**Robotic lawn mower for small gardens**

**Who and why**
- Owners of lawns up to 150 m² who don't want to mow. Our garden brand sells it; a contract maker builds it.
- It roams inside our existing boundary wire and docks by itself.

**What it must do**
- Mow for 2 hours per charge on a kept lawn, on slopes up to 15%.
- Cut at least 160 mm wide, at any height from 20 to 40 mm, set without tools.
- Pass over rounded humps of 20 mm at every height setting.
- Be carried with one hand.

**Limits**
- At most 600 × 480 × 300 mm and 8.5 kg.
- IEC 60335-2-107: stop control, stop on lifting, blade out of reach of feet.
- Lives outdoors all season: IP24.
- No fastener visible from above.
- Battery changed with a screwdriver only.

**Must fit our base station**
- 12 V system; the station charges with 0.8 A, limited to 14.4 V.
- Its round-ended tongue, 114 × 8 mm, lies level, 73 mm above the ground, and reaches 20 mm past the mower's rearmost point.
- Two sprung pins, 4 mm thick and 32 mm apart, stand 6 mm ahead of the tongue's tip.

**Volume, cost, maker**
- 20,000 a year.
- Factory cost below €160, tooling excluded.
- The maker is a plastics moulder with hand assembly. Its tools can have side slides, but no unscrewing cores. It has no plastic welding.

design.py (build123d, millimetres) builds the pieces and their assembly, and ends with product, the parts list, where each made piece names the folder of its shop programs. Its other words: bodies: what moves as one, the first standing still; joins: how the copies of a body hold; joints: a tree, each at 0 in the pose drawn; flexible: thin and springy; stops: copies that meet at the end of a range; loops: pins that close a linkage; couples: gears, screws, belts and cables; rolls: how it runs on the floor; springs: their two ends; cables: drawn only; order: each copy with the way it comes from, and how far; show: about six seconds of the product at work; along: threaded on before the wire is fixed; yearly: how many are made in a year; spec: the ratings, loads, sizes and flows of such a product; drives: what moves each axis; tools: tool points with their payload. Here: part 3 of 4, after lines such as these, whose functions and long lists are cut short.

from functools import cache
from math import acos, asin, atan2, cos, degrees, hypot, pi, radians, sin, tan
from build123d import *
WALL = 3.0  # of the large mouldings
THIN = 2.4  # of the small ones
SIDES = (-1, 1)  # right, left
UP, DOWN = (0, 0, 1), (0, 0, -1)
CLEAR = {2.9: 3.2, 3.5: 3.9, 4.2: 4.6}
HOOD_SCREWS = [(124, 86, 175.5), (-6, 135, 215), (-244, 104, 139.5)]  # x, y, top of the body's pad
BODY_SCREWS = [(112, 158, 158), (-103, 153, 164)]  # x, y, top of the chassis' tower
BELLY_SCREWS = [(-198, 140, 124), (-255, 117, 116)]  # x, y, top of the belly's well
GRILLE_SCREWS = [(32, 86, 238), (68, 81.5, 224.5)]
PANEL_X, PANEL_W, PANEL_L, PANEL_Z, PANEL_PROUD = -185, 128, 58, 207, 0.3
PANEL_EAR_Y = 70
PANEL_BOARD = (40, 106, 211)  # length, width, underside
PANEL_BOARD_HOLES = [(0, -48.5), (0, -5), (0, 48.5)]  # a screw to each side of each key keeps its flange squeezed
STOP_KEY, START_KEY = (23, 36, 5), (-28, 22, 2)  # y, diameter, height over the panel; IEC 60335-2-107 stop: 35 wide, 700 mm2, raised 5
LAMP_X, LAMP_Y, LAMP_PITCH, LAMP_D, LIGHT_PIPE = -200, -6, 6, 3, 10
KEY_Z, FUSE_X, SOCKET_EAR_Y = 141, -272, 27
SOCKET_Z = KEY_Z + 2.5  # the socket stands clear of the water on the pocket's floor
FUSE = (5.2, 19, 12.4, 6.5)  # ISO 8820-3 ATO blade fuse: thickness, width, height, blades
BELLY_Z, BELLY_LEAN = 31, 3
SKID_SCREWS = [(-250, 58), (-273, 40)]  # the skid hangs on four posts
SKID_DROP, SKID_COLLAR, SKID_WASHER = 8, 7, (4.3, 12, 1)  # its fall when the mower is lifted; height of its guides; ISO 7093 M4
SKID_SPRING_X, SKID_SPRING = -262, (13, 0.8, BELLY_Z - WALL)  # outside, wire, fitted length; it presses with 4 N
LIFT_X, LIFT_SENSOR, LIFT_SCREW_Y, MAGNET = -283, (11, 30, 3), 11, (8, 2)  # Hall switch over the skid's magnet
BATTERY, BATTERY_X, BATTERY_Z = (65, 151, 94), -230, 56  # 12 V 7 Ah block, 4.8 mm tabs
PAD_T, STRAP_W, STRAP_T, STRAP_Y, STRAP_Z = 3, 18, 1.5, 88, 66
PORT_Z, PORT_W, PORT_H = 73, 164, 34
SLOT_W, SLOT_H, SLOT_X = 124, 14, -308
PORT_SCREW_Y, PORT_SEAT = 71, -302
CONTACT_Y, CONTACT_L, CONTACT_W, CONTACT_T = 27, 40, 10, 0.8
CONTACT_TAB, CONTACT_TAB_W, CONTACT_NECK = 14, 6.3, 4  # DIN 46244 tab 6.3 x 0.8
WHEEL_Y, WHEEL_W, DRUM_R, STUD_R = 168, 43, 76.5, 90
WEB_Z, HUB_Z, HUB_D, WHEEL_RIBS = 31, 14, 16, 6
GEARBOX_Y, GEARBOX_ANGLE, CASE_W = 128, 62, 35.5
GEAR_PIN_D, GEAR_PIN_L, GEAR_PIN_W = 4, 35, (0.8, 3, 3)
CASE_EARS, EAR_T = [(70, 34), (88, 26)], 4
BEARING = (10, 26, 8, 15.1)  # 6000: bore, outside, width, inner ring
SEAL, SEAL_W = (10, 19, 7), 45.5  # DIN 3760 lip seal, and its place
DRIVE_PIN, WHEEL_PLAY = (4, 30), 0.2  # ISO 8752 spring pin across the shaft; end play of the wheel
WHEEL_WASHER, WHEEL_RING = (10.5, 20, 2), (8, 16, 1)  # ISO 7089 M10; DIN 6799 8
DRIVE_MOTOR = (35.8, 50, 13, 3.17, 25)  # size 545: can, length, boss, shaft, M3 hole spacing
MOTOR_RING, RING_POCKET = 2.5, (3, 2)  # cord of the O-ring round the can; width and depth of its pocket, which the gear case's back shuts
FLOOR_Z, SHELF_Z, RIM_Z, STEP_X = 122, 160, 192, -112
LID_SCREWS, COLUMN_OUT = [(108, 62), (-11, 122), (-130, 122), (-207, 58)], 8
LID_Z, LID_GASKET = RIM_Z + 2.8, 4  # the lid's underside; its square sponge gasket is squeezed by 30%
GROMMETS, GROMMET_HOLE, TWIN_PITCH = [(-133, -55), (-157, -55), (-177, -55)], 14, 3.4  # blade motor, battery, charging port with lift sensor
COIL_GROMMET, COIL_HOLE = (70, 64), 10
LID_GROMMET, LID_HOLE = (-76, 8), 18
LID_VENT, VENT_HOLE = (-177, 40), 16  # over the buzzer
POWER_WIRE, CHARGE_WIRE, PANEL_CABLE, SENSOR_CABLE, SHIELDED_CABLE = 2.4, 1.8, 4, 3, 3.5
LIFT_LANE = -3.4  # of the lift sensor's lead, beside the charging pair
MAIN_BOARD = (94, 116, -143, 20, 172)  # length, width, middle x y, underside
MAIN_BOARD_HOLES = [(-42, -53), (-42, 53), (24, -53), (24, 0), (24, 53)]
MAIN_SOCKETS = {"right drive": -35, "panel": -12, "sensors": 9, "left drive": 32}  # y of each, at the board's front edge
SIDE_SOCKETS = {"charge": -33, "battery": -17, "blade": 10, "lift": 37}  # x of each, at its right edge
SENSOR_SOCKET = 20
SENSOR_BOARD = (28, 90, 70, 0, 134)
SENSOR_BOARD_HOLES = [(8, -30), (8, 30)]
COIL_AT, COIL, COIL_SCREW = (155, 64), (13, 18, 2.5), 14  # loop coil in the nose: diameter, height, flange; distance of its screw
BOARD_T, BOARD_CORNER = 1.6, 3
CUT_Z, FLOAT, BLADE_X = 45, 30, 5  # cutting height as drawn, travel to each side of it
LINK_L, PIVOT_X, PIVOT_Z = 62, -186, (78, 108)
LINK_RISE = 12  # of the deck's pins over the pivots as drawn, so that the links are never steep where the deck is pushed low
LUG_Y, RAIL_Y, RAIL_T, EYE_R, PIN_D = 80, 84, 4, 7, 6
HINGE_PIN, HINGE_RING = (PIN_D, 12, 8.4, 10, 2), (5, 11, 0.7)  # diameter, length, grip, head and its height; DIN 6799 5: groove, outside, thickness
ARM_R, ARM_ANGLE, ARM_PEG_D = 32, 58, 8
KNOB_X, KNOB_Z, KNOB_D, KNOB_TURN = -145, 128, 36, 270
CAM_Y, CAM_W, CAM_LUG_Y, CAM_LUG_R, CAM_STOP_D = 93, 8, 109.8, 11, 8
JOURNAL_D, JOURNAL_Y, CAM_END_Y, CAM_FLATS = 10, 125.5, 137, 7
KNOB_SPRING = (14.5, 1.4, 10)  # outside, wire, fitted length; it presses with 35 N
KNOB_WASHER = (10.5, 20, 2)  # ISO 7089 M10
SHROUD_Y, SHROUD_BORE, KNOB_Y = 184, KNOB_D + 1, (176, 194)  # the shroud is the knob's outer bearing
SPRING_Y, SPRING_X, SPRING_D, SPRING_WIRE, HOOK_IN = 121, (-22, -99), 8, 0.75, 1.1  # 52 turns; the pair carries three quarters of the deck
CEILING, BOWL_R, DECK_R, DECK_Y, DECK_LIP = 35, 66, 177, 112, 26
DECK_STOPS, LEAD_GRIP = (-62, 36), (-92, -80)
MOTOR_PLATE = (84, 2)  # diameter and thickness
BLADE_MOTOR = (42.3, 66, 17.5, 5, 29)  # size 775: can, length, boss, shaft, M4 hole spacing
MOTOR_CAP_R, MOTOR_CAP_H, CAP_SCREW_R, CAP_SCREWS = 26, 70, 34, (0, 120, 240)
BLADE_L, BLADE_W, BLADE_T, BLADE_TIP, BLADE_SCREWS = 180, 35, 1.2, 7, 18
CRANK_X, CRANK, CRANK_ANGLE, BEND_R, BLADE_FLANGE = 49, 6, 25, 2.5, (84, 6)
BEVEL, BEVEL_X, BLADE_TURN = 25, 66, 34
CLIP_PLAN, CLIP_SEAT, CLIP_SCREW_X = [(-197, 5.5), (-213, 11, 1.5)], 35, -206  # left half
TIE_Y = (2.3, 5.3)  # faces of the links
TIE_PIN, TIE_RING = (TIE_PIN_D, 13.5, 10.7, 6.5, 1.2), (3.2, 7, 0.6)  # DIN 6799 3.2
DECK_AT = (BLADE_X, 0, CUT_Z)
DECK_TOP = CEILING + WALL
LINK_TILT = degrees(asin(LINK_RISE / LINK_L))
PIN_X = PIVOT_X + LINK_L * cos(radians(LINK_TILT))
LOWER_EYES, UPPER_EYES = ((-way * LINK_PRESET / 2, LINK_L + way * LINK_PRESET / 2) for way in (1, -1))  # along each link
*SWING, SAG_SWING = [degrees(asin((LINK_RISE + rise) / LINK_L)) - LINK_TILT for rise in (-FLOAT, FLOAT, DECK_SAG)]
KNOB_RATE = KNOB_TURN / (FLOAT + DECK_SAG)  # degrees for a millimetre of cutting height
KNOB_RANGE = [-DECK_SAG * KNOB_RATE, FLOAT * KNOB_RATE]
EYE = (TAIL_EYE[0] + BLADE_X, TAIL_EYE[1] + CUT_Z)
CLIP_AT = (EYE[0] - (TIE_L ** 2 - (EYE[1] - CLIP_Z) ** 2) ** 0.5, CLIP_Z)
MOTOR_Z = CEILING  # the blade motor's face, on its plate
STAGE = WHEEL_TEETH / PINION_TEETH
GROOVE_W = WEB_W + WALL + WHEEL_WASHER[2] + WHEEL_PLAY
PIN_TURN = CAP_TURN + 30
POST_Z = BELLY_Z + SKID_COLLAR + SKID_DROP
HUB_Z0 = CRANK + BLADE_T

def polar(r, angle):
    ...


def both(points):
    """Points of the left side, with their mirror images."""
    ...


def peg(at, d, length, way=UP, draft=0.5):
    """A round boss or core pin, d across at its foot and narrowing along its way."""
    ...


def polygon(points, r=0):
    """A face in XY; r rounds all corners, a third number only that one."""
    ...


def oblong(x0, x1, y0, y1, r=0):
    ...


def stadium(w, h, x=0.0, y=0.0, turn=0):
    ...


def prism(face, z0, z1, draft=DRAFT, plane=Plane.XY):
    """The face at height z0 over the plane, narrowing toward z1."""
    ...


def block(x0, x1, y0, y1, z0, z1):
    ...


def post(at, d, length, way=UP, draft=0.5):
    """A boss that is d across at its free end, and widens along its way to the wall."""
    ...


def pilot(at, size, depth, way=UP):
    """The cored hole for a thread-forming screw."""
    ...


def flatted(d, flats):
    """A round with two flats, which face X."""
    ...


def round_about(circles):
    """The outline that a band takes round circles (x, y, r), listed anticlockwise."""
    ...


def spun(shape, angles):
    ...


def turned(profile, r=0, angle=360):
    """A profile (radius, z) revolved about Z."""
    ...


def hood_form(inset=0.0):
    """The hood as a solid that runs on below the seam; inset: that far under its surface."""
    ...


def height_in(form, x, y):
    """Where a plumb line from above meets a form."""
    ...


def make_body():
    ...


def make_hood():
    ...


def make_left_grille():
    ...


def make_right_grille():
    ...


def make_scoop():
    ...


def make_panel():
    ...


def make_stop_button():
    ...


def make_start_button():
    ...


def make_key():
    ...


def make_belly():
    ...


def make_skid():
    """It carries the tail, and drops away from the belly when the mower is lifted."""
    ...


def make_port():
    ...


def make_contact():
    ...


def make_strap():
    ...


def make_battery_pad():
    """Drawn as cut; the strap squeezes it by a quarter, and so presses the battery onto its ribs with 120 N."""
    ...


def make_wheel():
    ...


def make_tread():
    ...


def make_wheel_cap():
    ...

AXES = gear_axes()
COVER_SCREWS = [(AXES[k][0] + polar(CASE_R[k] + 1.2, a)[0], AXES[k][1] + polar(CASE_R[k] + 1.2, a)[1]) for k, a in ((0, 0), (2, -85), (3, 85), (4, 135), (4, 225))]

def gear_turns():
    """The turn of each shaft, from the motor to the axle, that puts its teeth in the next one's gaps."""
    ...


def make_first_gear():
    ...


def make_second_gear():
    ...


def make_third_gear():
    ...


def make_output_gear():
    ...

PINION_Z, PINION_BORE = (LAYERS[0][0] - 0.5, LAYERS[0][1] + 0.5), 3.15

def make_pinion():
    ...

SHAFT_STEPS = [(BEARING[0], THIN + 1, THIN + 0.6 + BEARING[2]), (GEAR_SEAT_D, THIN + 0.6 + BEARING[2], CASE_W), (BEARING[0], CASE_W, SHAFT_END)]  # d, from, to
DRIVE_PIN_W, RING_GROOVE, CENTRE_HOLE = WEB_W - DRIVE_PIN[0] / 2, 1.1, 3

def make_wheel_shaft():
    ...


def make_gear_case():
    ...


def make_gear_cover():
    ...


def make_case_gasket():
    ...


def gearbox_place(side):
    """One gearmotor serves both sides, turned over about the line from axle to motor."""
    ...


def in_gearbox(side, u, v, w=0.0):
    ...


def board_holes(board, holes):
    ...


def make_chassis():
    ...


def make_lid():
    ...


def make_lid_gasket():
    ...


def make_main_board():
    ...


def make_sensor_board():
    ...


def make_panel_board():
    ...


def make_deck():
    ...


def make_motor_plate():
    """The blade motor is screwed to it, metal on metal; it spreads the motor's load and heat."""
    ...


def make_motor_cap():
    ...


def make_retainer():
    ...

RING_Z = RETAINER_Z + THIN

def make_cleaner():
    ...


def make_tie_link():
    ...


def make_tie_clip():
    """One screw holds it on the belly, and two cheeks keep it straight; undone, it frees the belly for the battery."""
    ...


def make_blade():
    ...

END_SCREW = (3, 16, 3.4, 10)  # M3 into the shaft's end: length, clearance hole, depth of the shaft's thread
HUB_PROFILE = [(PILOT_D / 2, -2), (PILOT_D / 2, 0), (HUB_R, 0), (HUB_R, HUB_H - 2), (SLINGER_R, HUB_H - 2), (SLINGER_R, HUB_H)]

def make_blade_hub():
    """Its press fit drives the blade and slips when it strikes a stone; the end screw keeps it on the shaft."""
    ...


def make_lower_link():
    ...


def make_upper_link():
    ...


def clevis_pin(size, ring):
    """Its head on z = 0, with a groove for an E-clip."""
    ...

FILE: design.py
def make_hinge_pin():
    return clevis_pin(HINGE_PIN, HINGE_RING)


def make_tie_pin():
    return clevis_pin(TIE_PIN, TIE_RING)


def cam_outline():
    """A snail that lowers the blade evenly from the highest cut to the lowest: seen from the right, as drawn."""
    centres = []
    for k in range(-5, KNOB_TURN + 20, 5):
        turn = KNOB_RANGE[0] + k
        peg_at = Vector(PIVOT_X - KNOB_X, PIVOT_Z[1] - KNOB_Z) + Vector(polar(ARM_R, ARM_ANGLE + degrees(asin((LINK_RISE - turn / KNOB_RATE) / LINK_L))))
        centres.append(peg_at.rotate(Axis.Z, -turn))
    ways = [(b - a).normalized() for a, b in zip([centres[0], *centres], [*centres[1:], centres[-1]])]
    snail = Edge.make_spline([p + w.cross(Vector(UP)) * (ARM_PEG_D / 2 + 0.05) for p, w in zip(centres, ways)])
    return Face(Wire([snail, Edge.make_line(snail @ 1, snail @ 0)]))


def make_cam():
    """Along -Z from the mower's middle, so that X and Y are the mower's x and z."""
    face, lug, end = CAM_Y + CAM_W, CAM_LUG_Y - 0.1, CAM_END_Y
    stop = polar((CAM_LUG_R + CAM_STOP_D / 2) / sin(radians(180 - KNOB_TURN / 2)) + 0.1, 270 - sum(KNOB_RANGE) / 2)
    with BuildPart() as cam:
        add(prism(cam_outline(), -face, -face + 4, 0))
        add([peg((0, 0, -face), 16, lug - face, DOWN), peg((0, 0, -lug), JOURNAL_D, JOURNAL_Y - lug, DOWN), peg((*stop, -face), CAM_STOP_D + 0.1, CAM_LUG_Y + 3 - face, DOWN)])
        add(prism(flatted(JOURNAL_D - 0.4, CAM_FLATS), -JOURNAL_Y, -end, 0.5))
        add([peg((0, 0, -face + 4), 10, lug - face + 1.5, DOWN), peg((0, 0, -face), 4.5, JOURNAL_Y - 2 - face, DOWN), pilot((0, 0, -end), 3.5, end - JOURNAL_Y + 3),
             peg((*stop, -face + 4), CAM_STOP_D - 4, CAM_LUG_Y + 5 - face, DOWN)], mode=Mode.SUBTRACT)
    return cam.part


def make_knob():
    """Along +Z, which is the mower's y; a long sleeve reaches in to the cam."""
    inner, outer = KNOB_Y
    with BuildPart() as knob:
        add(turned([(0, JOURNAL_Y), (7.5, JOURNAL_Y), (8.1, outer - THIN), (KNOB_D / 2 - 3.5, outer - THIN), (KNOB_D / 2 - 3.3, inner), (KNOB_D / 2, inner), (KNOB_D / 2 - 0.6, outer, 2), (0, outer)]))
        add(spun(post((KNOB_D / 2 + 2.6, 0, inner + 3), 8, outer - inner, UP, 1.5), range(0, 360, 30)), mode=Mode.SUBTRACT)
        add([prism(flatted(JOURNAL_D - 0.1, CAM_FLATS + 0.25), JOURNAL_Y, CAM_END_Y, 0.5), post((0, 0, CAM_END_Y + WALL), 8.6, outer - CAM_END_Y), peg((0, 0, CAM_END_Y - 1), CLEAR[3.5], 5, UP, 0)], mode=Mode.SUBTRACT)
    return knob.part


def spring_ends(side):
    """Where the hooks bear on the rims of their holes, in the deck and in the chassis."""
    return Vector(SPRING_X[0] - HOOK_IN, side * SPRING_Y, CUT_Z + CEILING - 0.2), Vector(SPRING_X[1] + HOOK_IN, side * SPRING_Y, FLOOR_Z + WALL + 0.2)


SPRING_L = round((spring_ends(1)[1] - spring_ends(1)[0]).length, 1)


def coil(outside, wire, length):
    with BuildPart() as spring:
        with BuildSketch():
            Circle(outside / 2)
            Circle(outside / 2 - wire, mode=Mode.SUBTRACT)
        extrude(amount=length)
    return spring.part


def make_deck_spring():
    return coil(SPRING_D, SPRING_WIRE, SPRING_L)


def make_skid_spring():
    return coil(*SKID_SPRING)


def make_knob_spring():
    return coil(*KNOB_SPRING)


# ---------------------------------------------------------------- bought parts
def revolved(profile):
    with BuildPart() as part:
        with BuildSketch(Plane.XZ):
            add(polygon(profile))
        revolve(axis=Axis.Z)
    return part.part


def tube(bore, outside, z0, z1):
    return revolved([(bore / 2, z0), (outside / 2, z0), (outside / 2, z1), (bore / 2, z1)])


def pan_screw(d, length, head, high, point):
    with BuildPart() as screw:
        add(turned([(0, -length), (point[0] / 2, -length), (d / 2, point[1] - length), (d / 2, 0), (head / 2, 0), (head / 2, high, 0.45 * high), (0, high)]))
        with BuildSketch(Plane.XY.offset(high)):
            Rectangle(0.55 * head, 0.13 * head)
            Rectangle(0.13 * head, 0.55 * head)
        extrude(amount=-0.5 * high, mode=Mode.SUBTRACT)
    return screw.part


def make_tapping_screw(d, length):
    return pan_screw(d, length, 1.9 * d, 0.83 * d, (0.2 * d, 0.8 * d))


def socket_screw(d, length, head, high, key, round_top):
    with BuildPart() as screw:
        add(turned([(0, -length), (0.39 * d, -length), (d / 2, 0.12 * d - length), (d / 2, 0), (head / 2, 0), (head / 2, high, round_top), (0, high)]))
        with BuildSketch(Plane.XY.offset(high)):
            RegularPolygon(key / 2, 6, major_radius=False)
        extrude(amount=-0.55 * high, mode=Mode.SUBTRACT)
    return screw.part


def make_dowel(d, length):
    return revolved([(0, 0), (0.4 * d, 0), (d / 2, 0.1 * d), (d / 2, length - 0.1 * d), (0.4 * d, length), (0, length)])


def make_e_clip(groove, outside, t):
    with BuildPart() as clip:
        with BuildSketch():
            Circle(outside / 2)
            Circle(groove / 2, mode=Mode.SUBTRACT)
            Polygon((0, 0.41 * groove), (0, -0.41 * groove), (0.3 * groove, -0.41 * groove), (outside, -0.75 * groove), (outside, 0.75 * groove), (0.3 * groove, 0.41 * groove), align=None, mode=Mode.SUBTRACT)
        extrude(amount=t)
    return clip.part


def make_o_ring():
    with BuildPart() as o_ring:
        Torus((35 + MOTOR_RING) / 2, MOTOR_RING / 2)
    return o_ring.part


def make_lip_seal():
    bore, outside, width = SEAL
    return revolved([(bore / 2, width - 1), (bore / 2, width - 2.5), (bore / 2 + 2.5, 1), (bore / 2 + 2.5, 0), (outside / 2, 0), (outside / 2, width), (bore / 2 + 1, width)])


def make_grommet(hole, bores):
    """As fitted, stretched round its wires (x, y, diameter); its flange lies outside, on z = 0."""
    r = hole / 2
    with BuildPart() as grommet:
        add(turned([(0, -WALL - 2.5), (r - 0.2, -WALL - 2.5), (r + 0.9, -WALL - 0.5), (r + 0.9, -WALL), (r, -WALL), (r, 0), (r + 2, 0), (r + 2, 1.8), (0, 1.8)]))
        for x, y, d in bores:
            with Locations((x, y)):
                Hole(d / 2)
    return grommet.part


def twin(d, y=0.0):
    return [(side * TWIN_PITCH / 2, y, d) for side in SIDES]


def make_vent():
    """A membrane across its bore passes air and sound, but no water."""
    with BuildPart() as vent:
        add([make_grommet(VENT_HOLE, [(0, 0, VENT_HOLE - 5)]), peg((0, 0, 0), VENT_HOLE - 4, 0.3, UP, 0)])
    return vent.part

def motor_case(size, thread):
    """Its face on z = 0, its shaft along +Z."""
    can, length, boss, shaft, spacing = size
    with BuildPart() as case:
        add(turned([(shaft / 2 + 0.05, 4), (boss / 2, 4), (boss / 2, 0), (can / 2, 0, 1), (can / 2, -length, 1), (shaft / 2 + 0.05, -length)]))
        add([peg((0, side * spacing / 2, 0), thread, 7, DOWN, 0) for side in SIDES], mode=Mode.SUBTRACT)
        add([block(-2, 2, side * (can / 2 - 5), side * (can / 2 - 4.4), -length, -length - 4) for side in SIDES])
    return case.part


def motor_threads(size, thread, pitch):
    return [{"male": False, "d": thread, "pitch": pitch, "from": [0, side * size[4] / 2, 0], "to": [0, side * size[4] / 2, -7]} for side in SIDES]


def motor_shaft(size, ahead, behind):
    return make_dowel(size[3], ahead + size[1] + behind)


def make_blade_rotor(ahead, behind):
    """The blade motor's shaft, tapped at its end."""
    with BuildPart() as rotor:
        add(motor_shaft(BLADE_MOTOR, ahead, behind))
        add(peg((0, 0, ahead + BLADE_MOTOR[1] + behind), END_SCREW[0], END_SCREW[3], DOWN, 0), mode=Mode.SUBTRACT)
    return rotor.part


def make_spring_pin(d, length):
    with BuildPart() as pin:
        add(make_dowel(d, length))
        add([peg((0, 0, 0), 0.6 * d, length, UP, 0), block(0, d, -0.15, 0.15, 0, length)], mode=Mode.SUBTRACT)
    return pin.part


def make_lift_sensor():
    """Potted and flat, with its socket on top."""
    length, width, height = LIFT_SENSOR
    with BuildPart() as sensor:
        extrude(oblong(-length / 2, length / 2, -width / 2, width / 2, 3), height)
        add(block(-4, 4, -6, 6, height, height + 9))
        with Locations(*((0, side * LIFT_SCREW_Y) for side in SIDES)):
            Hole(CLEAR[2.9] / 2)
    return sensor.part


def make_loop_coil():
    """Potted, with a lug for one screw; the lug's top is z = 0."""
    d, height, flange = COIL
    with BuildPart() as pickup:
        add([prism(round_about([(0, 0, d / 2 + 2), (-COIL_SCREW, 0, 4.5)]), 0, -flange, 0), turned([(0, 0), (d / 2, 0), (d / 2, height - flange, 1), (0, height - flange)])])
        with Locations((-COIL_SCREW, 0)):
            Hole(CLEAR[2.9] / 2)
    return pickup.part


def make_encoder_board():
    with BuildPart() as board:
        with BuildSketch():
            Circle(16.5)
            Circle(3, mode=Mode.SUBTRACT)
        extrude(amount=-BOARD_T)
        add([block(-16, -10, -7, 7, -BOARD_T, -8), block(8.5, 10, 1, 5, -BOARD_T, -6), block(8.5, 10, -5, -1, -BOARD_T, -6)])
    return board.part


BATTERY_TABS = [(BATTERY_X + side * 20, -BATTERY[1] / 2 + 16, BATTERY_Z + BATTERY[2] + 4) for side in SIDES]  # tips of plus and minus


def make_battery():
    length, width, height = BATTERY
    with BuildPart() as battery:
        extrude(oblong(-length / 2, length / 2, -width / 2, width / 2, 3), height)
        for x, y, _ in BATTERY_TABS:
            add([block(x - BATTERY_X - 2.4, x - BATTERY_X + 2.4, y - 8.2, y - 9, height, height + 4), block(x - BATTERY_X - 2.4, x - BATTERY_X + 2.4, y, y - 9, height + 3.6, height + 4.4)])
    return battery.part


def make_fuse():
    t, w, h, blades = FUSE
    with BuildPart() as fuse:
        add([block(-t / 2, t / 2, -w / 2, w / 2, 0, h), *(block(-0.3, 0.3, side * 2, side * 7.2, 0, -blades) for side in SIDES)])
    return fuse.part


def make_key_socket():
    ears = KEY_Z - THIN - SOCKET_Z
    with BuildPart() as socket:
        add([block(-4.5, 4.5, -11, 11, 0, -22), prism(stadium(2 * SOCKET_EAR_Y + 9, 9, 0, 0, 90), ears, ears - 2, 0)])
        add([block(-0.3, 0.3, side * 1.9, side * 7.3, 0, -8) for side in SIDES], mode=Mode.SUBTRACT)
        add([peg((0, side * SOCKET_EAR_Y, 0), CLEAR[2.9], 9, DOWN, 0) for side in SIDES], mode=Mode.SUBTRACT)
    return socket.part


# ---------------------------------------------------------------- assembly
def facing_way(at, way):
    """Places a part at a point with its +Z along a way."""
    return Plane(at, z_dir=way).location


def side_view(x, y, z, angle=0.0):
    """Places a part that is drawn as seen from the right."""
    return Pos(x, y, z) * Rot(90, 0, 0) * Rot(0, 0, angle)


def heading(a, b):
    return degrees(atan2(b[1] - a[1], b[0] - a[0]))


BOXES = [gearbox_place(side) for side in SIDES]
SHAFTS = [[box * Pos(*at, 0) * Rot(0, 0, turn) for box in BOXES] for at, turn in zip(AXES, gear_turns())]
MOTORS = [box * Pos(*AXES[0], 0) for box in BOXES]
WHEELS = [place * Pos(0, 0, WHEEL_Y - GEARBOX_Y) for place in SHAFTS[-1]]
BEARING_W = (SHAFT_STEPS[0][2] - BEARING[2], CASE_W)
DECK = Pos(*DECK_AT)
SPINDLE = DECK * Rot(0, 0, BLADE_TURN)
BLADE_MOTOR_AT = DECK * Pos(0, 0, MOTOR_Z) * Rot(0, 180, 0)
PIVOTS = [(PIVOT_X + u, z + w) for ends in zip(LOWER_EYES, UPPER_EYES) for z, (u, w) in zip(PIVOT_Z, (polar(end, LINK_TILT) for end in ends))]
LEFT, RIGHT, AHEAD, BEHIND = (0, 1, 0), (0, -1, 0), (1, 0, 0), (-1, 0, 0)
DRIVE_SHAFT, BLADE_SHAFT = (PINION_Z[1] + 0.5, 11), (21, 1)  # how far each stands out ahead and behind
ROTOR_L = BLADE_MOTOR[1] + sum(BLADE_SHAFT)


def from_below(at, z):
    return Pos(*at, z) * Rot(0, 180, 0)


def spring_place(side):
    deck_end, chassis_end = spring_ends(side)
    way = (chassis_end - deck_end).normalized()
    return Plane(deck_end, x_dir=Vector(LEFT).cross(way), z_dir=way).location


if __name__ == "__main__":
    long_screw, screw, small_screw = make_tapping_screw(4.2, 16), make_tapping_screw(3.5, 13), make_tapping_screw(2.9, 9.5)
    contact, tie_link, spring, loop_coil, cap_screw = make_contact(), make_tie_link(), make_deck_spring(), make_loop_coil(), make_tapping_screw(3.5, 16)
    first_gear, second_gear, third_gear, output_gear = make_first_gear(), make_second_gear(), make_third_gear(), make_output_gear()
    pinion, wheel_shaft, hinge_pin, tie_pin = make_pinion(), make_wheel_shaft(), make_hinge_pin(), make_tie_pin()
    e_clip, small_e_clip = make_e_clip(*HINGE_RING), make_e_clip(*TIE_RING)
    drive_motor, drive_rotor = motor_case(DRIVE_MOTOR, 3), motor_shaft(DRIVE_MOTOR, *DRIVE_SHAFT)
    encoder_board, encoder_magnet = make_encoder_board(), tube(PINION_BORE, 14, 0, 3)
    inner_ring, outer_ring = tube(BEARING[0], BEARING[3], 0, BEARING[2]), tube(BEARING[3] + 0.1, BEARING[1], 0, BEARING[2])
    lip_seal, o_ring, case_gasket, grommet = make_lip_seal(), make_o_ring(), make_case_gasket(), make_grommet(GROMMET_HOLE, twin(POWER_WIRE))
    gear_pin, light_pipe = make_dowel(GEAR_PIN_D, GEAR_PIN_L), make_dowel(LAMP_D, LIGHT_PIPE)
    drive_motor_screw, blade_motor_screw = pan_screw(3, 6, 5.6, 2.4, (2.3, 0.36)), pan_screw(4, 8, 8, 3.1, (3.1, 0.48))
    blade_screw, wheel_clip, drive_pin = socket_screw(4, 10, 7, 4, 3, 0.4), make_e_clip(*WHEEL_RING), make_spring_pin(*DRIVE_PIN)
    wheel_washer, skid_washer = (tube(bore, outside, 0, t) for bore, outside, t in (WHEEL_WASHER, SKID_WASHER))
    coil_grommet = make_grommet(COIL_HOLE, [(0, 0, SHIELDED_CABLE)])
    assembly = Compound(children=[
        Location() * make_chassis(),  # Chassis-1
        Location() * make_body(),  # Body-1
        Location() * make_hood(),  # Hood-1
        Location() * make_left_grille(),  # Left grille-1
        Location() * make_right_grille(),  # Right grille-1
        Location() * make_scoop(),  # Handle scoop-1
        Location() * make_panel(),  # Panel-1
        Pos(PANEL_X, STOP_KEY[0], PANEL_BOARD[2] + BOARD_T) * make_stop_button(),  # Stop button-1
        Pos(PANEL_X, START_KEY[0], PANEL_BOARD[2] + BOARD_T) * make_start_button(),  # Start button-1
        *[Pos(LAMP_X, LAMP_Y + k * LAMP_PITCH, height_in(hood_form(-PANEL_PROUD), LAMP_X, 0) + 0.6 - LIGHT_PIPE) * light_pipe for k in (-1, 0, 1)],  # Light pipe
        Pos(PANEL_X, 0, PANEL_BOARD[2]) * make_panel_board(),  # Panel board-1
        Location() * make_key(),  # Disabling key-1
        Pos(FUSE_X, 0, SOCKET_Z) * make_fuse(),  # Fuse-1
        Pos(FUSE_X, 0, SOCKET_Z) * make_key_socket(),  # Key socket-1
        Location() * make_belly(),  # Belly-1
        Location() * make_skid(),  # Skid-1
        Pos(SKID_SPRING_X, 0, WALL) * make_skid_spring(),  # Skid spring-1
        Pos(LIFT_X, 0, BELLY_Z - 0.3 - MAGNET[1]) * revolved([(0, 0), (MAGNET[0] / 2, 0), (MAGNET[0] / 2, MAGNET[1]), (0, MAGNET[1])]),  # Skid magnet-1
        Pos(LIFT_X, 0, BELLY_Z + WALL) * make_lift_sensor(),  # Lift sensor-1
        Location() * make_port(),  # Charging port-1
        *[Plane((SLOT_X, side * CONTACT_Y, PORT_Z), x_dir=(0, side, 0), z_dir=BEHIND).location * contact for side in SIDES],  # Charging contact
        Pos(BATTERY_X, 0, BATTERY_Z + BATTERY[2]) * make_battery_pad(),  # Battery pad-1
        Pos(BATTERY_X, 0, BATTERY_Z) * make_battery(),  # Battery-1
        Pos(BATTERY_X, 0, 0) * make_strap(),  # Battery strap-1
        Location() * make_lid(),  # Lid-1
        Location() * make_lid_gasket(),  # Lid gasket-1
        Pos(*MAIN_BOARD[2:]) * make_main_board(),  # Main board-1
        Pos(*SENSOR_BOARD[2:]) * make_sensor_board(),  # Sensor board-1
        *[Pos(x, y, FLOOR_Z) * loop_coil for x, y in both([COIL_AT])],  # Loop coil
        *[from_below(at, FLOOR_Z) * coil_grommet for at in both([COIL_GROMMET])],  # Coil grommet
        *[from_below(at, SHELF_Z) * grommet for at in GROMMETS[:2]],  # Power grommet
        from_below(GROMMETS[2], SHELF_Z) * make_grommet(GROMMET_HOLE, [*twin(CHARGE_WIRE), (0, LIFT_LANE, SENSOR_CABLE)]),  # Charge grommet-1
        Pos(*LID_GROMMET, LID_Z + WALL) * make_grommet(LID_HOLE, [(0, 0, PANEL_CABLE)]),  # Panel grommet-1
        Pos(*LID_VENT, LID_Z + WALL) * make_vent(),  # Vent plug-1
        *[box * make_gear_case() for box in BOXES],  # Gear case
        *[box * make_gear_cover() for box in BOXES],  # Gear cover
        *[box * case_gasket for box in BOXES],  # Gear case gasket
        *[place * drive_motor for place in MOTORS],  # Drive motor
        *[place * Pos(0, 0, -DRIVE_MOTOR[1] - DRIVE_SHAFT[1]) * drive_rotor for place in MOTORS],  # Drive rotor
        *[place * Pos(0, 0, -DRIVE_MOTOR[1] - 4) * encoder_board for place in MOTORS],  # Encoder board
        *[place * Pos(0, 0, -DRIVE_MOTOR[1] - DRIVE_SHAFT[1] + 1) * encoder_magnet for place in MOTORS],  # Encoder magnet
        *[place * Pos(0, 0, -RING_POCKET[1] / 2) * o_ring for place in MOTORS],  # Motor O-ring
        *[place * pinion for place in SHAFTS[0]],  # Motor pinion
        *[place * first_gear for place in SHAFTS[1]],  # First gear
        *[place * second_gear for place in SHAFTS[2]],  # Second gear
        *[place * third_gear for place in SHAFTS[3]],  # Third gear
        *[place * output_gear for place in SHAFTS[4]],  # Output gear
        *[place * wheel_shaft for place in SHAFTS[4]],  # Wheel shaft
        *[box * Pos(*at, w) * gear_pin for box in BOXES for at, w in zip(AXES[1:4], GEAR_PIN_W)],  # Gear pin
        *[box * Pos(0, 0, w) * inner_ring for box in BOXES for w in BEARING_W],  # Bearing inner ring
        *[box * Pos(0, 0, w) * outer_ring for box in BOXES for w in BEARING_W],  # Bearing outer ring
        *[box * Pos(0, 0, SEAL_W) * lip_seal for box in BOXES],  # Shaft seal
        *[place * make_wheel() for place in WHEELS],  # Wheel
        *[place * make_tread() for place in WHEELS],  # Tread
        *[place * make_wheel_cap() for place in WHEELS],  # Wheel cap
        *[place * Pos(0, 0, WEB_Z + WALL) * wheel_washer for place in WHEELS],  # Wheel washer
        *[place * Pos(0, 0, GROOVE_W + 0.05) * wheel_clip for place in SHAFTS[-1]],  # Wheel clip
        *[place * Rot(0, 0, PIN_TURN) * Pos(-DRIVE_PIN[1] / 2, 0, DRIVE_PIN_W) * Rot(0, 90, 0) * drive_pin for place in SHAFTS[-1]],  # Drive pin
        DECK * make_deck(),  # Deck-1
        BLADE_MOTOR_AT * motor_case(BLADE_MOTOR, 4),  # Blade motor-1
        SPINDLE * Pos(0, 0, MOTOR_Z + BLADE_MOTOR[1] + BLADE_SHAFT[1]) * Rot(0, 180, 0) * make_blade_rotor(*BLADE_SHAFT),  # Blade rotor-1
        DECK * make_motor_cap(),  # Motor cap-1
        DECK * make_retainer(),  # Cleaner retainer-1
        DECK * make_cleaner(),  # Cleaner-1
        DECK * Pos(0, 0, MOTOR_Z - MOTOR_PLATE[1]) * make_motor_plate(),  # Motor plate-1
        SPINDLE * Pos(0, 0, HUB_Z0) * make_blade_hub(),  # Blade hub-1
        SPINDLE * facing_way((0, 0, HUB_Z0 + HUB_PROFILE[0][1]), DOWN) * socket_screw(*END_SCREW[:2], 5.5, 3, 2.5, 0.3),  # Hub screw-1
        SPINDLE * make_blade(),  # Blade-1
        *[SPINDLE * facing_way((side * BLADE_SCREWS / 2, 0, CRANK), DOWN) * blade_screw for side in SIDES],  # Blade screw
        *[side_view(EYE[0], y, EYE[1], heading(EYE, CLIP_AT)) * tie_link for y in (-TIE_Y[0], TIE_Y[1])],  # Tie link
        Location() * make_tie_clip(),  # Tie clip-1
        *[facing_way((x, -TIE_PIN[2] / 2, z), RIGHT) * tie_pin for x, z in (EYE, CLIP_AT)],  # Tie pin
        *[Plane((x, TIE_PIN[2] / 2 + 0.02, z), x_dir=UP, z_dir=LEFT).location * small_e_clip for x, z in (EYE, CLIP_AT)],  # Small E-clip
        Pos(PIVOT_X, 0, PIVOT_Z[0]) * Rot(0, -LINK_TILT, 0) * make_lower_link(),  # Lower link-1
        Pos(PIVOT_X, 0, PIVOT_Z[1]) * Rot(0, -LINK_TILT, 0) * make_upper_link(),  # Upper link-1
        *[facing_way((x, side * (RAIL_Y + RAIL_T + 0.05), z), (0, side, 0)) * hinge_pin for x, z in PIVOTS for side in SIDES],  # Hinge pin
        *[Plane((x, side * (RAIL_Y + RAIL_T - HINGE_PIN[2]), z), x_dir=UP, z_dir=(0, -side, 0)).location * e_clip for x, z in PIVOTS for side in SIDES],  # E-clip
        *[spring_place(side) * spring for side in SIDES],  # Deck spring
        side_view(KNOB_X, 0, KNOB_Z) * make_cam(),  # Height cam-1
        Plane((KNOB_X, 0, KNOB_Z), x_dir=AHEAD, z_dir=LEFT).location * make_knob(),  # Height knob-1
        facing_way((KNOB_X, JOURNAL_Y, KNOB_Z), RIGHT) * make_knob_spring(),  # Knob spring-1
        facing_way((KNOB_X, JOURNAL_Y - KNOB_SPRING[2], KNOB_Z), RIGHT) * tube(*KNOB_WASHER[:2], 0, KNOB_WASHER[2]),  # Friction washer-1
        *[place * Pos(0, side * DRIVE_MOTOR[4] / 2, THIN) * drive_motor_screw for place in MOTORS for side in SIDES],  # Drive motor screw
        *[BLADE_MOTOR_AT * Pos(0, side * BLADE_MOTOR[4] / 2, MOTOR_PLATE[1]) * blade_motor_screw for side in SIDES],  # Blade motor screw
        *[box * Pos(u, v, CASE_W + THIN) * small_screw for box in BOXES for u, v in COVER_SCREWS],  # Cover screw
        *[box * Pos(u, v, EAR_T) * screw for box in BOXES for u, v in both(CASE_EARS)],  # Gear case screw
        *[DECK * Pos(*polar(CAP_SCREW_R, a), DECK_TOP + THIN) * cap_screw for a in CAP_SCREWS],  # Motor cap screw
        *[Pos(x, y, z + BOARD_T) * small_screw for x, y, z in board_holes(MAIN_BOARD, MAIN_BOARD_HOLES) + board_holes(SENSOR_BOARD, SENSOR_BOARD_HOLES)],  # Board screw
        *[Pos(x, y, LID_Z + THIN) * screw for x, y in both(LID_SCREWS)],  # Lid screw
        *[facing_way((x, y, z - THIN), DOWN) * small_screw for x, y, z in both(GRILLE_SCREWS)],  # Grille screw
        *[facing_way(at, DOWN) * small_screw for at in [*((PANEL_X, y, PANEL_BOARD[2]) for _, y in PANEL_BOARD_HOLES), *both([(PANEL_X, PANEL_EAR_Y, PANEL_Z)])]],  # Panel screw
        *[facing_way(at, DOWN) * small_screw for at in both([(FUSE_X, SOCKET_EAR_Y, KEY_Z - THIN - 2)])],  # Socket screw
        *[facing_way((x, y, z - WALL), DOWN) * screw for x, y, z in both(HOOD_SCREWS)],  # Hood screw
        *[facing_way((x, y, z - WALL), DOWN) * long_screw for x, y, z in both(BODY_SCREWS)],  # Body screw
        *[facing_way((x, y, z - WALL), DOWN) * long_screw for x, y, z in both(BELLY_SCREWS)],  # Belly screw
        *[Pos(x, y, POST_Z) * skid_washer for x, y in both(SKID_SCREWS)],  # Skid washer
        *[Pos(x, y, POST_Z + SKID_WASHER[2]) * long_screw for x, y in both(SKID_SCREWS)],  # Skid screw
        *[Pos(LIFT_X, side * LIFT_SCREW_Y, BELLY_Z + WALL + LIFT_SENSOR[2]) * small_screw for side in SIDES],  # Sensor screw
        *[facing_way((x - COIL_SCREW, y, FLOOR_Z - COIL[2]), DOWN) * small_screw for x, y in both([COIL_AT])],  # Coil screw
        facing_way((CLIP_SCREW_X, 0, CLIP_SEAT - WALL), DOWN) * screw,  # Clip screw-1
        *[Pos(BATTERY_X, side * STRAP_Y, STRAP_Z + STRAP_T) * long_screw for side in SIDES],  # Strap screw
        *[facing_way((PORT_SEAT + 3.1, side * PORT_SCREW_Y, PORT_Z), AHEAD) * screw for side in SIDES],  # Port screw
        *[facing_way((SLOT_X - CONTACT_T, side * CONTACT_Y, PORT_Z), BEHIND) * small_screw for side in SIDES],  # Contact screw
        facing_way((KNOB_X, CAM_END_Y + WALL, KNOB_Z), LEFT) * screw,  # Knob screw-1
    ])


# ---------------------------------------------------------------- product
def copies(name, *numbers):
    return [f"{name}-{n}" for n in numbers]


def made(folder, material, finish, **more):
    return {"folder": folder, "material": material, "finish": finish, **more}


def put(names, way=None, travel=40, **more):
    step = {"put": [names] if isinstance(names, str) else names, **more}
    return {**step, "from": list(way), "travel": travel} if way else step


def hinge(name, on, at, axis, **more):
    return {"name": name, "type": "hinge", "on": on, "moves": name, "at": list(at), "axis": list(axis), **more}


def slide(name, on, at, axis, **more):
    return {**hinge(name, on, at, axis, **more), "type": "slide"}


def lead(d, finish, points):
    """A cable round the corners of a path, bent at 3.3 d; a fourth entry names the body, if it is not the frame."""
    spots = [Vector(p[:3]) for p in points]
    legs = [(b - a).normalized() for a, b in zip(spots, spots[1:])]
    through = []
    for p, spot, before, after in zip(points, spots, legs[:1] + legs, legs + legs[-1:]):
        reach = 3.3 * d * tan(radians(before.get_angle(after)) / 2)
        ends = [(spot - before * reach, before), (spot + after * reach, after)] if reach > 0.5 else [(spot, (before + after).normalized())]
        through += [[p[3] if len(p) > 3 else "frame", [round(v, 2) for v in at], [round(v, 3) for v in way]] for at, way in ends]
    return {"d": d, "finish": finish, "through": through}


def side_socket(name, aside=0.0):
    _, width, x, y, z = MAIN_BOARD
    return x + SIDE_SOCKETS[name] + aside, y - width / 2 + 7, z + 5


def to_main_board(grommet, name, side, pitch, low):
    """One wire of a pair, up through a grommet and into its socket at the board's right edge."""
    (x, y), socket = GROMMETS[grommet], side_socket(name, side * pitch / 2)
    return [(x + side * TWIN_PITCH / 2, y, low), (x + side * TWIN_PITCH / 2, y, socket[2]), socket]


def front_socket(name, ahead=0):
    length, _, x, y, z = MAIN_BOARD
    return x + length / 2 - 1 + ahead, y + MAIN_SOCKETS[name], z + 4.5


def blade_wire(side):
    """From the motor's tab down inside its cap, over the deck, and in a slack loop up to the shelf."""
    top, run = CUT_Z + MOTOR_Z + BLADE_MOTOR[1] + 3.6, CUT_Z + DECK_TOP + 1.6
    on_deck = [(BLADE_X - 1, side * (BLADE_MOTOR[0] / 2 - 4.7), top), (BLADE_X - 23.9, side * 1.3, top), (BLADE_X - 23.9, side * 1.3, run), (BLADE_X + LEAD_GRIP[0] - 4, side * 1.3, run)]
    x = GROMMETS[0][0]
    loop = [(x + 20 + side * 1.3, side * 1.3, run, "deck"), (x + 18 + side * 1.3, 40, run + 2, "deck"), (x + 9 + side * TWIN_PITCH / 2, 40, 146), (x + side * TWIN_PITCH / 2, -30, 146)]
    return [*((*p, "deck") for p in on_deck), *loop, *to_main_board(0, "blade", side, 3.96, 146)]


def drive_lead(name, side):
    x, y, z = in_gearbox(side, AXES[0][0] - 13, 0, -DRIVE_MOTOR[1] - 11)
    return [(x, y, z), (x, side * 50, z), (-30, side * 50, z + 8), front_socket(f"{name} drive", 26), front_socket(f"{name} drive")]


def charge_wire(side):
    """From the contact's tab up behind the battery, over it, and round a loop that lets the belly down."""
    y, lane, top = side * (CONTACT_Y + CONTACT_L / 2 - CONTACT_T / 2), -34 + side * 1.2, BATTERY_Z + BATTERY[2] + PAD_T + 3
    rear = BATTERY_X - BATTERY[0] / 2 - 4
    loop = [(-193 - side * 1.2, lane, top), (-193 - side * 1.2, 30 + side * 1.2, 150), (GROMMETS[2][0] + side * TWIN_PITCH / 2, 30 + side * 1.2, 150)]
    return [(SLOT_X + CONTACT_TAB - 4, y, PORT_Z), (rear - 9, y, PORT_Z), (rear, lane, PORT_Z + 8), (rear, lane, top), *loop, *to_main_board(2, "charge", side, 2.5, 150)]


def lift_lead():
    """Up behind the battery, over it, round a loop that lets the belly down, and through the charging pair's grommet."""
    (x, y), rear, socket = GROMMETS[2], BATTERY_X - BATTERY[0] / 2 - 5, side_socket("lift")
    return [(LIFT_X, 0, BELLY_Z + 14), (LIFT_X, 0, 58), (rear, -52, 66), (rear, -52, 157.5), (-193, -52, 157.5), (-193, 46, 155), (-170, 46, 155),
            (x, y + LIFT_LANE, 147), (x, y + LIFT_LANE, 184), (socket[0], y - 12, 184), socket]


def coil_lead(side):
    (x, y), (u, v), low, z = COIL_AT, COIL_GROMMET, FLOOR_Z - 14, SENSOR_BOARD[4] + 4.5
    return [(x, side * y, FLOOR_Z - 1), (x, side * y, low), (u, side * v, low), (u, side * v, z), (u, side * (SENSOR_BOARD[1] / 2 - 1), z)]


RED, YELLOW, GREY, BLACK = "#d8101c plastic", "#f7dc10 plastic", "#414546 plastic", "#26282a plastic"
DRIVES = [("right", 1, -1), ("left", 2, 1)]  # name, number of its copies, side
TRAIN = [("motor", "Motor pinion"), ("first gear", "First gear"), ("second gear", "Second gear"), ("third gear", "Third gear"), ("wheel", "Output gear")]
DRIVE_UNIT = "brushed DC motor 545 with suppression capacitors, 12 V 15 W peak, 4500 rpm"
BLADE_UNIT = "brushed DC motor 775 with ball bearings, cooling fan, suppression capacitors and tapped shaft end, 12 V 100 W peak, 3800 rpm"
BEARING_UNIT = "ball bearing 6000-2RS"
ENCODER_UNIT = "two-channel Hall encoder 3.3 V with magnet ring and 6-pole socket"


def across_shaft(n, turn):
    """A direction square to a wheel's shaft."""
    return tuple(round(v, 4) for v in Plane(SHAFTS[-1][n - 1] * Rot(0, 0, turn)).x_dir)


def gearmotor_steps(n, side):
    out, back = (0, side, 0), (0, -side, 0)
    inner, outer = 2 * n - 1, 2 * n
    return [
        {"group": f"motor {n}", "steps": [put([f"Drive motor-{n}", f"Drive rotor-{n}"]), put(f"Motor pinion-{n}", out), put([f"Encoder board-{n}", f"Encoder magnet-{n}"], back), put(f"Motor O-ring-{n}", out)]},
        {"group": f"cover {n}", "steps": [put(f"Gear cover-{n}"), put([f"Bearing inner ring-{outer}", f"Bearing outer ring-{outer}"], back), put(f"Shaft seal-{n}", out)]},
        {"group": f"gearmotor {n}", "steps": [
            put(f"Gear case-{n}"), put(f"@motor {n}", back), put(copies("Drive motor screw", inner, outer), out, 50), put([f"Bearing inner ring-{inner}", f"Bearing outer ring-{inner}"], out),
            put(copies("Gear pin", *range(3 * n - 2, 3 * n + 1)), out), *(put(f"{name}-{n}", out, 70) for name in ("First gear", "Second gear", "Third gear", "Wheel shaft", "Output gear")),
            put(f"Gear case gasket-{n}", out, 50), put(f"@cover {n}", out, 70), put(copies("Cover screw", *range(5 * n - 4, 5 * n + 1)), out),
            put(f"Drive pin-{n}", across_shaft(n, PIN_TURN), 25)]}]


def link_steps(pivots):
    """Pins go in from outside, and their clips from below."""
    return [step for k in pivots for step in (put(f"Hinge pin-{2 * k + 1}", RIGHT, 16), put(f"Hinge pin-{2 * k + 2}", LEFT, 16), put(copies("E-clip", 2 * k + 1, 2 * k + 2), DOWN, 12))]


product = {
    "name": "Robotic lawn mower",
    "yearly": 20000,
    "pieces": {
        "Chassis": made("chassis", "PP-GF30", BLACK),
        "Body": made("body", "PP", GREY),
        "Hood": made("hood", "ASA", RED),
        "Left grille": made("left_grille", "ASA", "#5a646e plastic"),
        "Right grille": made("right_grille", "ASA", "#5a646e plastic"),
        "Handle scoop": made("scoop", "ASA", RED),
        "Panel": made("panel", "ASA", BLACK),
        "Stop button": made("stop_button", "silicone", "#b01018 plastic"),
        "Start button": made("start_button", "silicone", "#70767a plastic"),
        "Panel board": made("panel_board", "FR4", "green"),
        "Disabling key": made("key", "PA6", BLACK),
        "Belly": made("belly", "PP", GREY),
        "Skid": made("skid", "HDPE", GREY),
        "Charging port": made("port", "PP", BLACK),
        "Charging contact": made("contact", "brass C260", "nickel"),
        "Battery pad": made("battery_pad", "foam", "black foam"),
        "Battery strap": made("strap", "galvanised steel DX51D", "zinc steel"),
        "Lid": made("lid", "PP", BLACK),
        "Main board": made("main_board", "FR4", "green"),
        "Sensor board": made("sensor_board", "FR4", "green"),
        "Gear case": made("gear_case", "PA6-GF30", BLACK),
        "Gear cover": made("gear_cover", "PA6-GF30", BLACK),
        "Motor pinion": made("pinion", "brass C360", "brass"),
        "First gear": made("first_gear", "acetal (POM)", "white plastic"),
        "Second gear": made("second_gear", "PA6", "#e4dcc0 plastic"),
        "Third gear": made("third_gear", "acetal (POM)", "white plastic"),
        "Output gear": made("output_gear", "PA6", "#e4dcc0 plastic"),
        "Wheel shaft": made("wheel_shaft", "stainless steel 303", "stainless steel"),
        "Wheel": made("wheel", "PP-GF30", GREY),
        "Tread": made("tread", "TPE", GREY),
        "Wheel cap": made("wheel_cap", "ASA", YELLOW),
        "Deck": made("deck", "PP", BLACK),
        "Motor cap": made("motor_cap", "PP", BLACK),
        "Motor plate": made("motor_plate", "aluminium 5052-H32", "aluminium"),
        "Cleaner retainer": made("retainer", "acetal (POM)", YELLOW),
        "Cleaner": made("cleaner", "PP", BLACK),
        "Blade hub": made("blade_hub", "aluminium 6061-T6", "aluminium"),
        "Blade": made("blade", "stainless steel 420", "stainless steel"),
        "Tie link": made("tie_link", "acetal (POM)", BLACK),
        "Tie clip": made("tie_clip", "acetal (POM)", YELLOW),
        "Lower link": made("lower_link", "PA6-GF30", BLACK),
        "Upper link": made("upper_link", "PA6-GF30", BLACK),
        "Hinge pin": made("hinge_pin", "stainless steel 304", "stainless steel"),
        "Tie pin": made("tie_pin", "stainless steel 304", "stainless steel"),
        "Deck spring": made("deck_spring", "stainless steel 304", "stainless steel"),
        "Knob spring": made("knob_spring", "stainless steel 304", "stainless steel"),
        "Skid spring": made("skid_spring", "stainless steel 304", "stainless steel"),
        "Height cam": made("cam", "acetal (POM)", BLACK),
        "Height knob": made("knob", "PA6", BLACK),
        "Battery": {"bought": "sealed lead-acid battery 12 V 7 Ah, 151 x 65 x 94", "finish": BLACK, "grams": 2200},
        "Fuse": {"bought": "ATO blade fuse 10 A", "finish": "red plastic", "grams": 2},
        "Key socket": {"bought": "splash-proof panel holder for an ATO blade fuse, 20 A, with a face seal and 6.3 mm tabs", "finish": BLACK, "grams": 8},
        "Drive motor": {"bought": DRIVE_UNIT, "finish": "zinc steel", "grams": 160, "threads": motor_threads(DRIVE_MOTOR, 3, 0.5)},
        "Drive rotor": {"bought": DRIVE_UNIT, "finish": "steel", "grams": 5},
        "Encoder board": {"bought": ENCODER_UNIT, "finish": "green plastic", "grams": 4},
        "Encoder magnet": {"bought": ENCODER_UNIT, "finish": BLACK, "grams": 2},
        "Blade motor": {"bought": BLADE_UNIT, "finish": "zinc steel", "grams": 336, "threads": motor_threads(BLADE_MOTOR, 4, 0.7)},
        "Blade rotor": {"bought": BLADE_UNIT, "finish": "steel", "grams": 14,
                        "threads": [{"male": False, "d": END_SCREW[0], "pitch": 0.5, "from": [0, 0, ROTOR_L], "to": [0, 0, ROTOR_L - END_SCREW[3]]}]},
        "Lift sensor": {"bought": "potted Hall switch 3.3 V with sealed 3-pole socket, open collector, on over 35 mT, off under 15 mT", "finish": BLACK, "grams": 4},
        "Loop coil": {"bought": "potted ferrite pick-up coil 100 mH with lug and shielded two-core lead", "finish": BLACK, "grams": 9},
        "Bearing inner ring": {"bought": BEARING_UNIT, "material": "steel", "finish": "steel", "grams": 6},
        "Bearing outer ring": {"bought": BEARING_UNIT, "material": "steel", "finish": "steel", "grams": 13},
        "Shaft seal": {"bought": "lip seal DIN 3760 10 x 19 x 7", "material": "rubber NBR", "finish": "black rubber", "grams": 3},
        "Lid gasket": {"bought": "closed-cell EPDM sponge strip 4 x 4, joined to a ring", "material": "foam", "finish": "black foam", "grams": 3},
        "Gear case gasket": {"bought": "closed-cell EPDM sponge strip 1.5 x 1.5, joined to a ring", "material": "foam", "finish": "black foam", "grams": 0.3},
        "Motor O-ring": {"bought": "ORING 35x2.5"},
        **{f"{name} grommet": {"bought": f"sealing grommet for a {hole} mm hole and {what}", "material": "rubber EPDM", "finish": "black rubber", "grams": 1}
           for name, hole, what in (("Power", GROMMET_HOLE, "two 2.4 mm wires"), ("Charge", GROMMET_HOLE, "two 1.8 mm wires and a 3 mm cable"),
                                    ("Panel", LID_HOLE, "a 4 mm cable"), ("Coil", COIL_HOLE, "a 3.5 mm cable"))},
        "Vent plug": {"bought": "push-in vent with a sound-passing ePTFE membrane, for a 16 mm hole", "material": "rubber EPDM", "finish": "black rubber", "grams": 1},
        "Light pipe": {"bought": "light pipe 3 x 10", "material": "PC", "finish": "clear"},
        "Skid magnet": {"bought": "MAGNET 8x2"},
        "Drive pin": {"bought": "spring pin ISO 8752 4 x 30", "material": "stainless spring steel 301", "finish": "stainless steel"},
        "Gear pin": {"bought": "ISO2338 4x35"},
        "E-clip": {"bought": "DIN6799 5", "material": "stainless spring steel 301", "flexible": True},
        "Small E-clip": {"bought": "DIN6799 3.2", "material": "stainless spring steel 301", "flexible": True},
        "Friction washer": {"bought": "ISO7089 M10", "material": "stainless steel 304"},
        "Wheel washer": {"bought": "ISO7089 M10", "material": "stainless steel 304"},
        "Wheel clip": {"bought": "DIN6799 8", "material": "stainless spring steel 301", "flexible": True},
        "Skid washer": {"bought": "large washer ISO 7093 M4", "material": "stainless steel 304", "finish": "stainless steel"},
        # These four come with a thread-locking patch
        "Blade screw": {"bought": "ISO4762 M4x10", "material": "stainless steel 304"},
        "Hub screw": {"bought": "ISO4762 M3x16", "material": "stainless steel 304"},
        "Drive motor screw": {"bought": "ISO7045 M3x6"},
        "Blade motor screw": {"bought": "ISO7045 M4x8", "material": "stainless steel 304"},
        **{f"{name} screw": {"bought": "TAPPING 2.9x9.5", "material": "stainless steel 304"} for name in ("Cover", "Board", "Grille", "Panel", "Socket", "Contact", "Sensor", "Coil")},
        **{f"{name} screw": {"bought": "TAPPING 3.5x13", "material": "stainless steel 304"} for name in ("Gear case", "Lid", "Hood", "Port", "Knob", "Clip")},

        "Motor cap screw": {"bought": "TAPPING 3.5x16", "material": "stainless steel 304"},
        **{f"{name} screw": {"bought": "TAPPING 4.2x16", "material": "stainless steel 304"} for name in ("Body", "Belly", "Skid", "Strap")},
    },
    "bodies": {
        "frame": ["Chassis-1"],
        **{f"{name} wheel": [*(f"{piece}-{n}" for piece in ("Wheel", "Tread", "Wheel cap", "Wheel washer", "Wheel clip", "Drive pin", "Wheel shaft", "Output gear")), *copies("Bearing inner ring", 2 * n - 1, 2 * n)] for name, n, _ in DRIVES},
        **{f"{name} {stage}": [f"{piece}-{n}"] for name, n, _ in DRIVES for stage, piece in TRAIN[1:4]},
        **{f"{name} motor": [f"Drive rotor-{n}", f"Motor pinion-{n}", f"Encoder magnet-{n}"] for name, n, _ in DRIVES},
        "lower link": ["Lower link-1", *copies("Hinge pin", 1, 2, 5, 6), *copies("E-clip", 1, 2, 5, 6)],
        "upper link": ["Upper link-1", *copies("Hinge pin", 3, 4, 7, 8), *copies("E-clip", 3, 4, 7, 8)],
        "deck": ["Deck-1", "Blade motor-1", "Motor cap-1", "Cleaner retainer-1", "Motor plate-1", *copies("Blade motor screw", 1, 2), *copies("Motor cap screw", 1, 2, 3)],
        "blade": ["Blade rotor-1", "Blade hub-1", "Hub screw-1", "Blade-1", *copies("Blade screw", 1, 2)],
        "tie link": [*copies("Tie link", 1, 2), *copies("Tie pin", 1, 2), *copies("Small E-clip", 1, 2)],
        "cleaner": ["Cleaner-1"],
        "skid": ["Skid-1", "Skid magnet-1", *copies("Skid washer", 1, 2, 3, 4), *copies("Skid screw", 1, 2, 3, 4)],
        "height knob": ["Height knob-1", "Height cam-1", "Knob screw-1", "Knob spring-1", "Friction washer-1"],
        "disabling key": ["Disabling key-1", "Fuse-1"],
    },
    # Hinge pins and outer rings are only snug in their moulded seats: heads, clips, shoulders and covers keep them
    "joins": [
        *(join for _, n, _ in DRIVES for join in (
            [f"Motor pinion-{n}", f"Drive rotor-{n}", "press"], [f"Encoder magnet-{n}", f"Drive rotor-{n}", "press"], [f"Encoder board-{n}", f"Drive motor-{n}", "solder"],
            [f"Bearing outer ring-{2 * n - 1}", f"Gear case-{n}", "press"], [f"Bearing outer ring-{2 * n}", f"Gear cover-{n}", "press"], [f"Shaft seal-{n}", f"Gear cover-{n}", "press"],
            [f"Drive pin-{n}", f"Wheel shaft-{n}", "press"], [f"Wheel clip-{n}", f"Wheel shaft-{n}", "snap"],
            [f"Tread-{n}", f"Wheel-{n}", "overmould"], [f"Wheel cap-{n}", f"Wheel-{n}", "snap"], *([pin, f"Gear case-{n}", "press"] for pin in copies("Gear pin", *range(3 * n - 2, 3 * n + 1))))),
        *([f"E-clip-{k}", f"Hinge pin-{k}", "snap"] for k in range(1, 9)), *([f"Small E-clip-{k}", f"Tie pin-{k}", "snap"] for k in (1, 2)),
        *([pin, f"{name} link-1", "press"] for name, pins in (("Lower", (1, 2, 5, 6)), ("Upper", (3, 4, 7, 8))) for pin in copies("Hinge pin", *pins)),
        *([pipe, "Panel-1", "glue"] for pipe in copies("Light pipe", 1, 2, 3)), ["Battery pad-1", "Battery-1", "glue"],
        *([pin, plate, "press"] for pin in copies("Tie pin", 1, 2) for plate in copies("Tie link", 1, 2)),
        ["Blade hub-1", "Blade rotor-1", "press"], ["Skid magnet-1", "Skid-1", "press"],
        ["Fuse-1", "Disabling key-1", "glue"],  # key and fuse are one spare part
    ],
    "joints": [
        *(hinge(f"{name} {stage}", "frame", in_gearbox(side, *at, CASE_W / 2), LEFT) for name, _, side in DRIVES for (stage, _), at in zip(TRAIN[::-1], AXES[::-1])),
        # The deck rises with the snail, and floats up from wherever the snail leaves it
        hinge("height knob", "frame", (KNOB_X, CAM_LUG_Y, KNOB_Z), RIGHT, range=KNOB_RANGE, after={"deck float": SAG_SWING}, holds_by=["Friction washer-1", "Chassis-1"]),
        {**hinge("lower link", "frame", (PIVOT_X, 0, PIVOT_Z[0]), RIGHT, range=SWING, after={"height knob": KNOB_RANGE[1]}, holds_by="load"), "name": "deck float"},
        hinge("upper link", "frame", (PIVOT_X, 0, PIVOT_Z[1]), RIGHT),
        hinge("deck", "lower link", (PIN_X, 0, PIVOT_Z[0] + LINK_RISE), RIGHT),
        hinge("blade", "deck", (BLADE_X, 0, CUT_Z + DECK_TOP), DOWN),  # clockwise from above, so that drag tightens the hub's screw
        slide("cleaner", "deck", (BLADE_X, 0, CUT_Z + RING_Z), AHEAD),
        hinge("tie link", "frame", (CLIP_AT[0], 0, CLIP_AT[1]), RIGHT),
        slide("skid", "frame", (SKID_SPRING_X, 0, BELLY_Z), DOWN, range=[0, SKID_DROP], holds_by="load", lifted=True),
        slide("disabling key", "frame", (FUSE_X, 0, SOCKET_Z), UP, range=[0, 40], loose=True),
    ],
    "loops": [{"between": ["upper link", "deck"], "at": [PIN_X, 0, PIVOT_Z[1] + LINK_RISE], "axis": list(RIGHT)},
              {"between": ["tie link", "cleaner"], "at": [EYE[0], 0, EYE[1]], "axis": list(RIGHT)}],
    "stops": [{"joint": "deck float", "at": SWING[1], "between": ["Deck-1", "Chassis-1"]}, {"joint": "deck float", "at": SWING[0], "between": ["Upper link-1", "Height cam-1"]},
              {"joint": "skid", "at": 0, "between": ["Skid-1", "Belly-1"]}, {"joint": "skid", "at": SKID_DROP, "between": ["Skid washer-1", "Belly-1"]},
              *({"joint": "height knob", "at": at, "between": ["Height cam-1", "Chassis-1"]} for at in KNOB_RANGE)],
    "couples": [{"follows": f"{name} {fast}", "drive": f"{name} {slow}", "ratio": -STAGE, "between": [f"{small}-{n}", f"{large}-{n}"]}
                for name, n, _ in DRIVES for (fast, small), (slow, large) in list(zip(TRAIN, TRAIN[1:]))[::-1]],
    # 15 mN m rated and 30 peak at the motor, through 150 : 1 at two thirds efficiency
    "drives": [*({"joint": f"{name} wheel", "by": [f"Drive motor-{n}", f"Drive rotor-{n}"], "rated": 1.5, "peak": 3, "speed": 180} for name, n, _ in DRIVES),
               {"joint": "blade", "by": ["Blade motor-1", "Blade rotor-1"], "rated": 0.06, "peak": 0.25, "speed": 22800}],
    "tools": [{"on": "Blade-1", "at": list(DECK_AT), "payload_kg": 0}],
    "rolls": {"along": list(AHEAD), "wheels": [[f"{name} wheel", f"Tread-{n}"] for name, n, _ in DRIVES]},
    "springs": [*({"copy": f"Deck spring-{n}", "from": ["deck", list(spring_ends(side)[0])], "to": ["frame", list(spring_ends(side)[1])]} for _, n, side in DRIVES),
                {"copy": "Skid spring-1", "from": ["skid", [SKID_SPRING_X, 0, WALL]], "to": ["frame", [SKID_SPRING_X, 0, BELLY_Z]]}],
    # +12V: battery through the key's 10 A fuse to J1: 2.3 A on a kept lawn (2 h), 4 A at the drives' rated torques (1 h), 13 A for a moment
    # Charge: 14.4 V 0.8 A from the contacts through J2, F1, Q5 and D1; Q5 is off while K1 is on, so the dock never feeds a motor
    # VMOT: +12V through relay K1, whose rest contact brakes the blade through the 5 W resistor R5
    # +3V3: regulator U4, 0.1 A, for the processor, radio, tilt sensor, encoders, lift sensor, panel and sensor board
    # Blade motor: driver U5, MOSFET Q1 and shunt, 9.6 A peak, J3, 1.5 mm2 pair
    # Wheel motors: bridges U2 and U3, limited to 1.65 A each, with their encoders on J6 and J7, six cores; their shunts tell the processor of a bump
    # Stop key (normally closed), start key and three lamps: J4, seven cores. Stop or a broken core clears latch U8, which holds K1 off until Start
    # Lift sensor: J9, three cores; a dropped skid or a broken core drops K1 through Q4. Loop coils: shielded pairs to the sensor board, then J5, four cores
    # Each lead has a keyed JST plug (VH, XH or PH) at the board's edge, plugged before the lid is shut. Battery, key socket and contacts take
    # push-on receptacles, and panel and lift sensor plugs, so that shell and belly are connected as they go on. The motors have no brakes.
    "cables": [
        lead(POWER_WIRE, "red plastic", [BATTERY_TABS[0], (BATTERY_TABS[0][0], -46, 154), (-268, -46, 154), (FUSE_X, -46, 108), (FUSE_X, -5, 108), (FUSE_X, -5, SOCKET_Z - 21)]),
        lead(POWER_WIRE, "red plastic", [(FUSE_X, 5, SOCKET_Z - 21), (FUSE_X, 5, 100), (FUSE_X, -40, 100), (-268, -40, 156), (-190, -40, 156), (GROMMETS[1][0] - 16, -44, 147), *to_main_board(1, "battery", -1, 3.96, 147)]),
        lead(POWER_WIRE, "black plastic", [BATTERY_TABS[1], (BATTERY_TABS[1][0], -45, 154), (-188, -45, 153), (-186, 10, 146), (GROMMETS[1][0] + TWIN_PITCH / 2, 10, 147), *to_main_board(1, "battery", 1, 3.96, 147)]),
        *(lead(CHARGE_WIRE, colour, charge_wire(side)) for side, colour in zip(SIDES, ("red plastic", "black plastic"))),
        *(lead(POWER_WIRE, colour, blade_wire(side)) for side, colour in zip(SIDES, ("red plastic", "black plastic"))),
        *(lead(4.5, "black rubber", drive_lead(name, side)) for name, _, side in DRIVES),
        lead(SENSOR_CABLE, "grey plastic", lift_lead()),
        *(lead(SHIELDED_CABLE, "grey plastic", coil_lead(side)) for side in SIDES),
        lead(SHIELDED_CABLE, "grey plastic", [(SENSOR_BOARD[2] - SENSOR_BOARD[0] / 2 + 1, SENSOR_SOCKET, 138), (46, SENSOR_SOCKET, 138), (22, 46, 139), (-25, 46, 146), front_socket("sensors", 24), front_socket("sensors")]),
        lead(PANEL_CABLE, "grey plastic", [(PANEL_X + PANEL_BOARD[0] / 2 - 1, LAMP_Y, 215.5), (-135, LAMP_Y, 215.5), (-135, -70, 202), (LID_GROMMET[0], -70, 202), (*LID_GROMMET, 216), front_socket("panel", 21), front_socket("panel")]),
    ],
    "order": [
        *(step for _, n, side in DRIVES for step in gearmotor_steps(n, side)),
        # The tread is moulded over the wheel, not slid on
        *({"group": f"wheel {n}", "steps": [put(f"Wheel-{n}"), put(f"Tread-{n}", (0, side, 0), 50)]} for _, n, side in DRIVES),
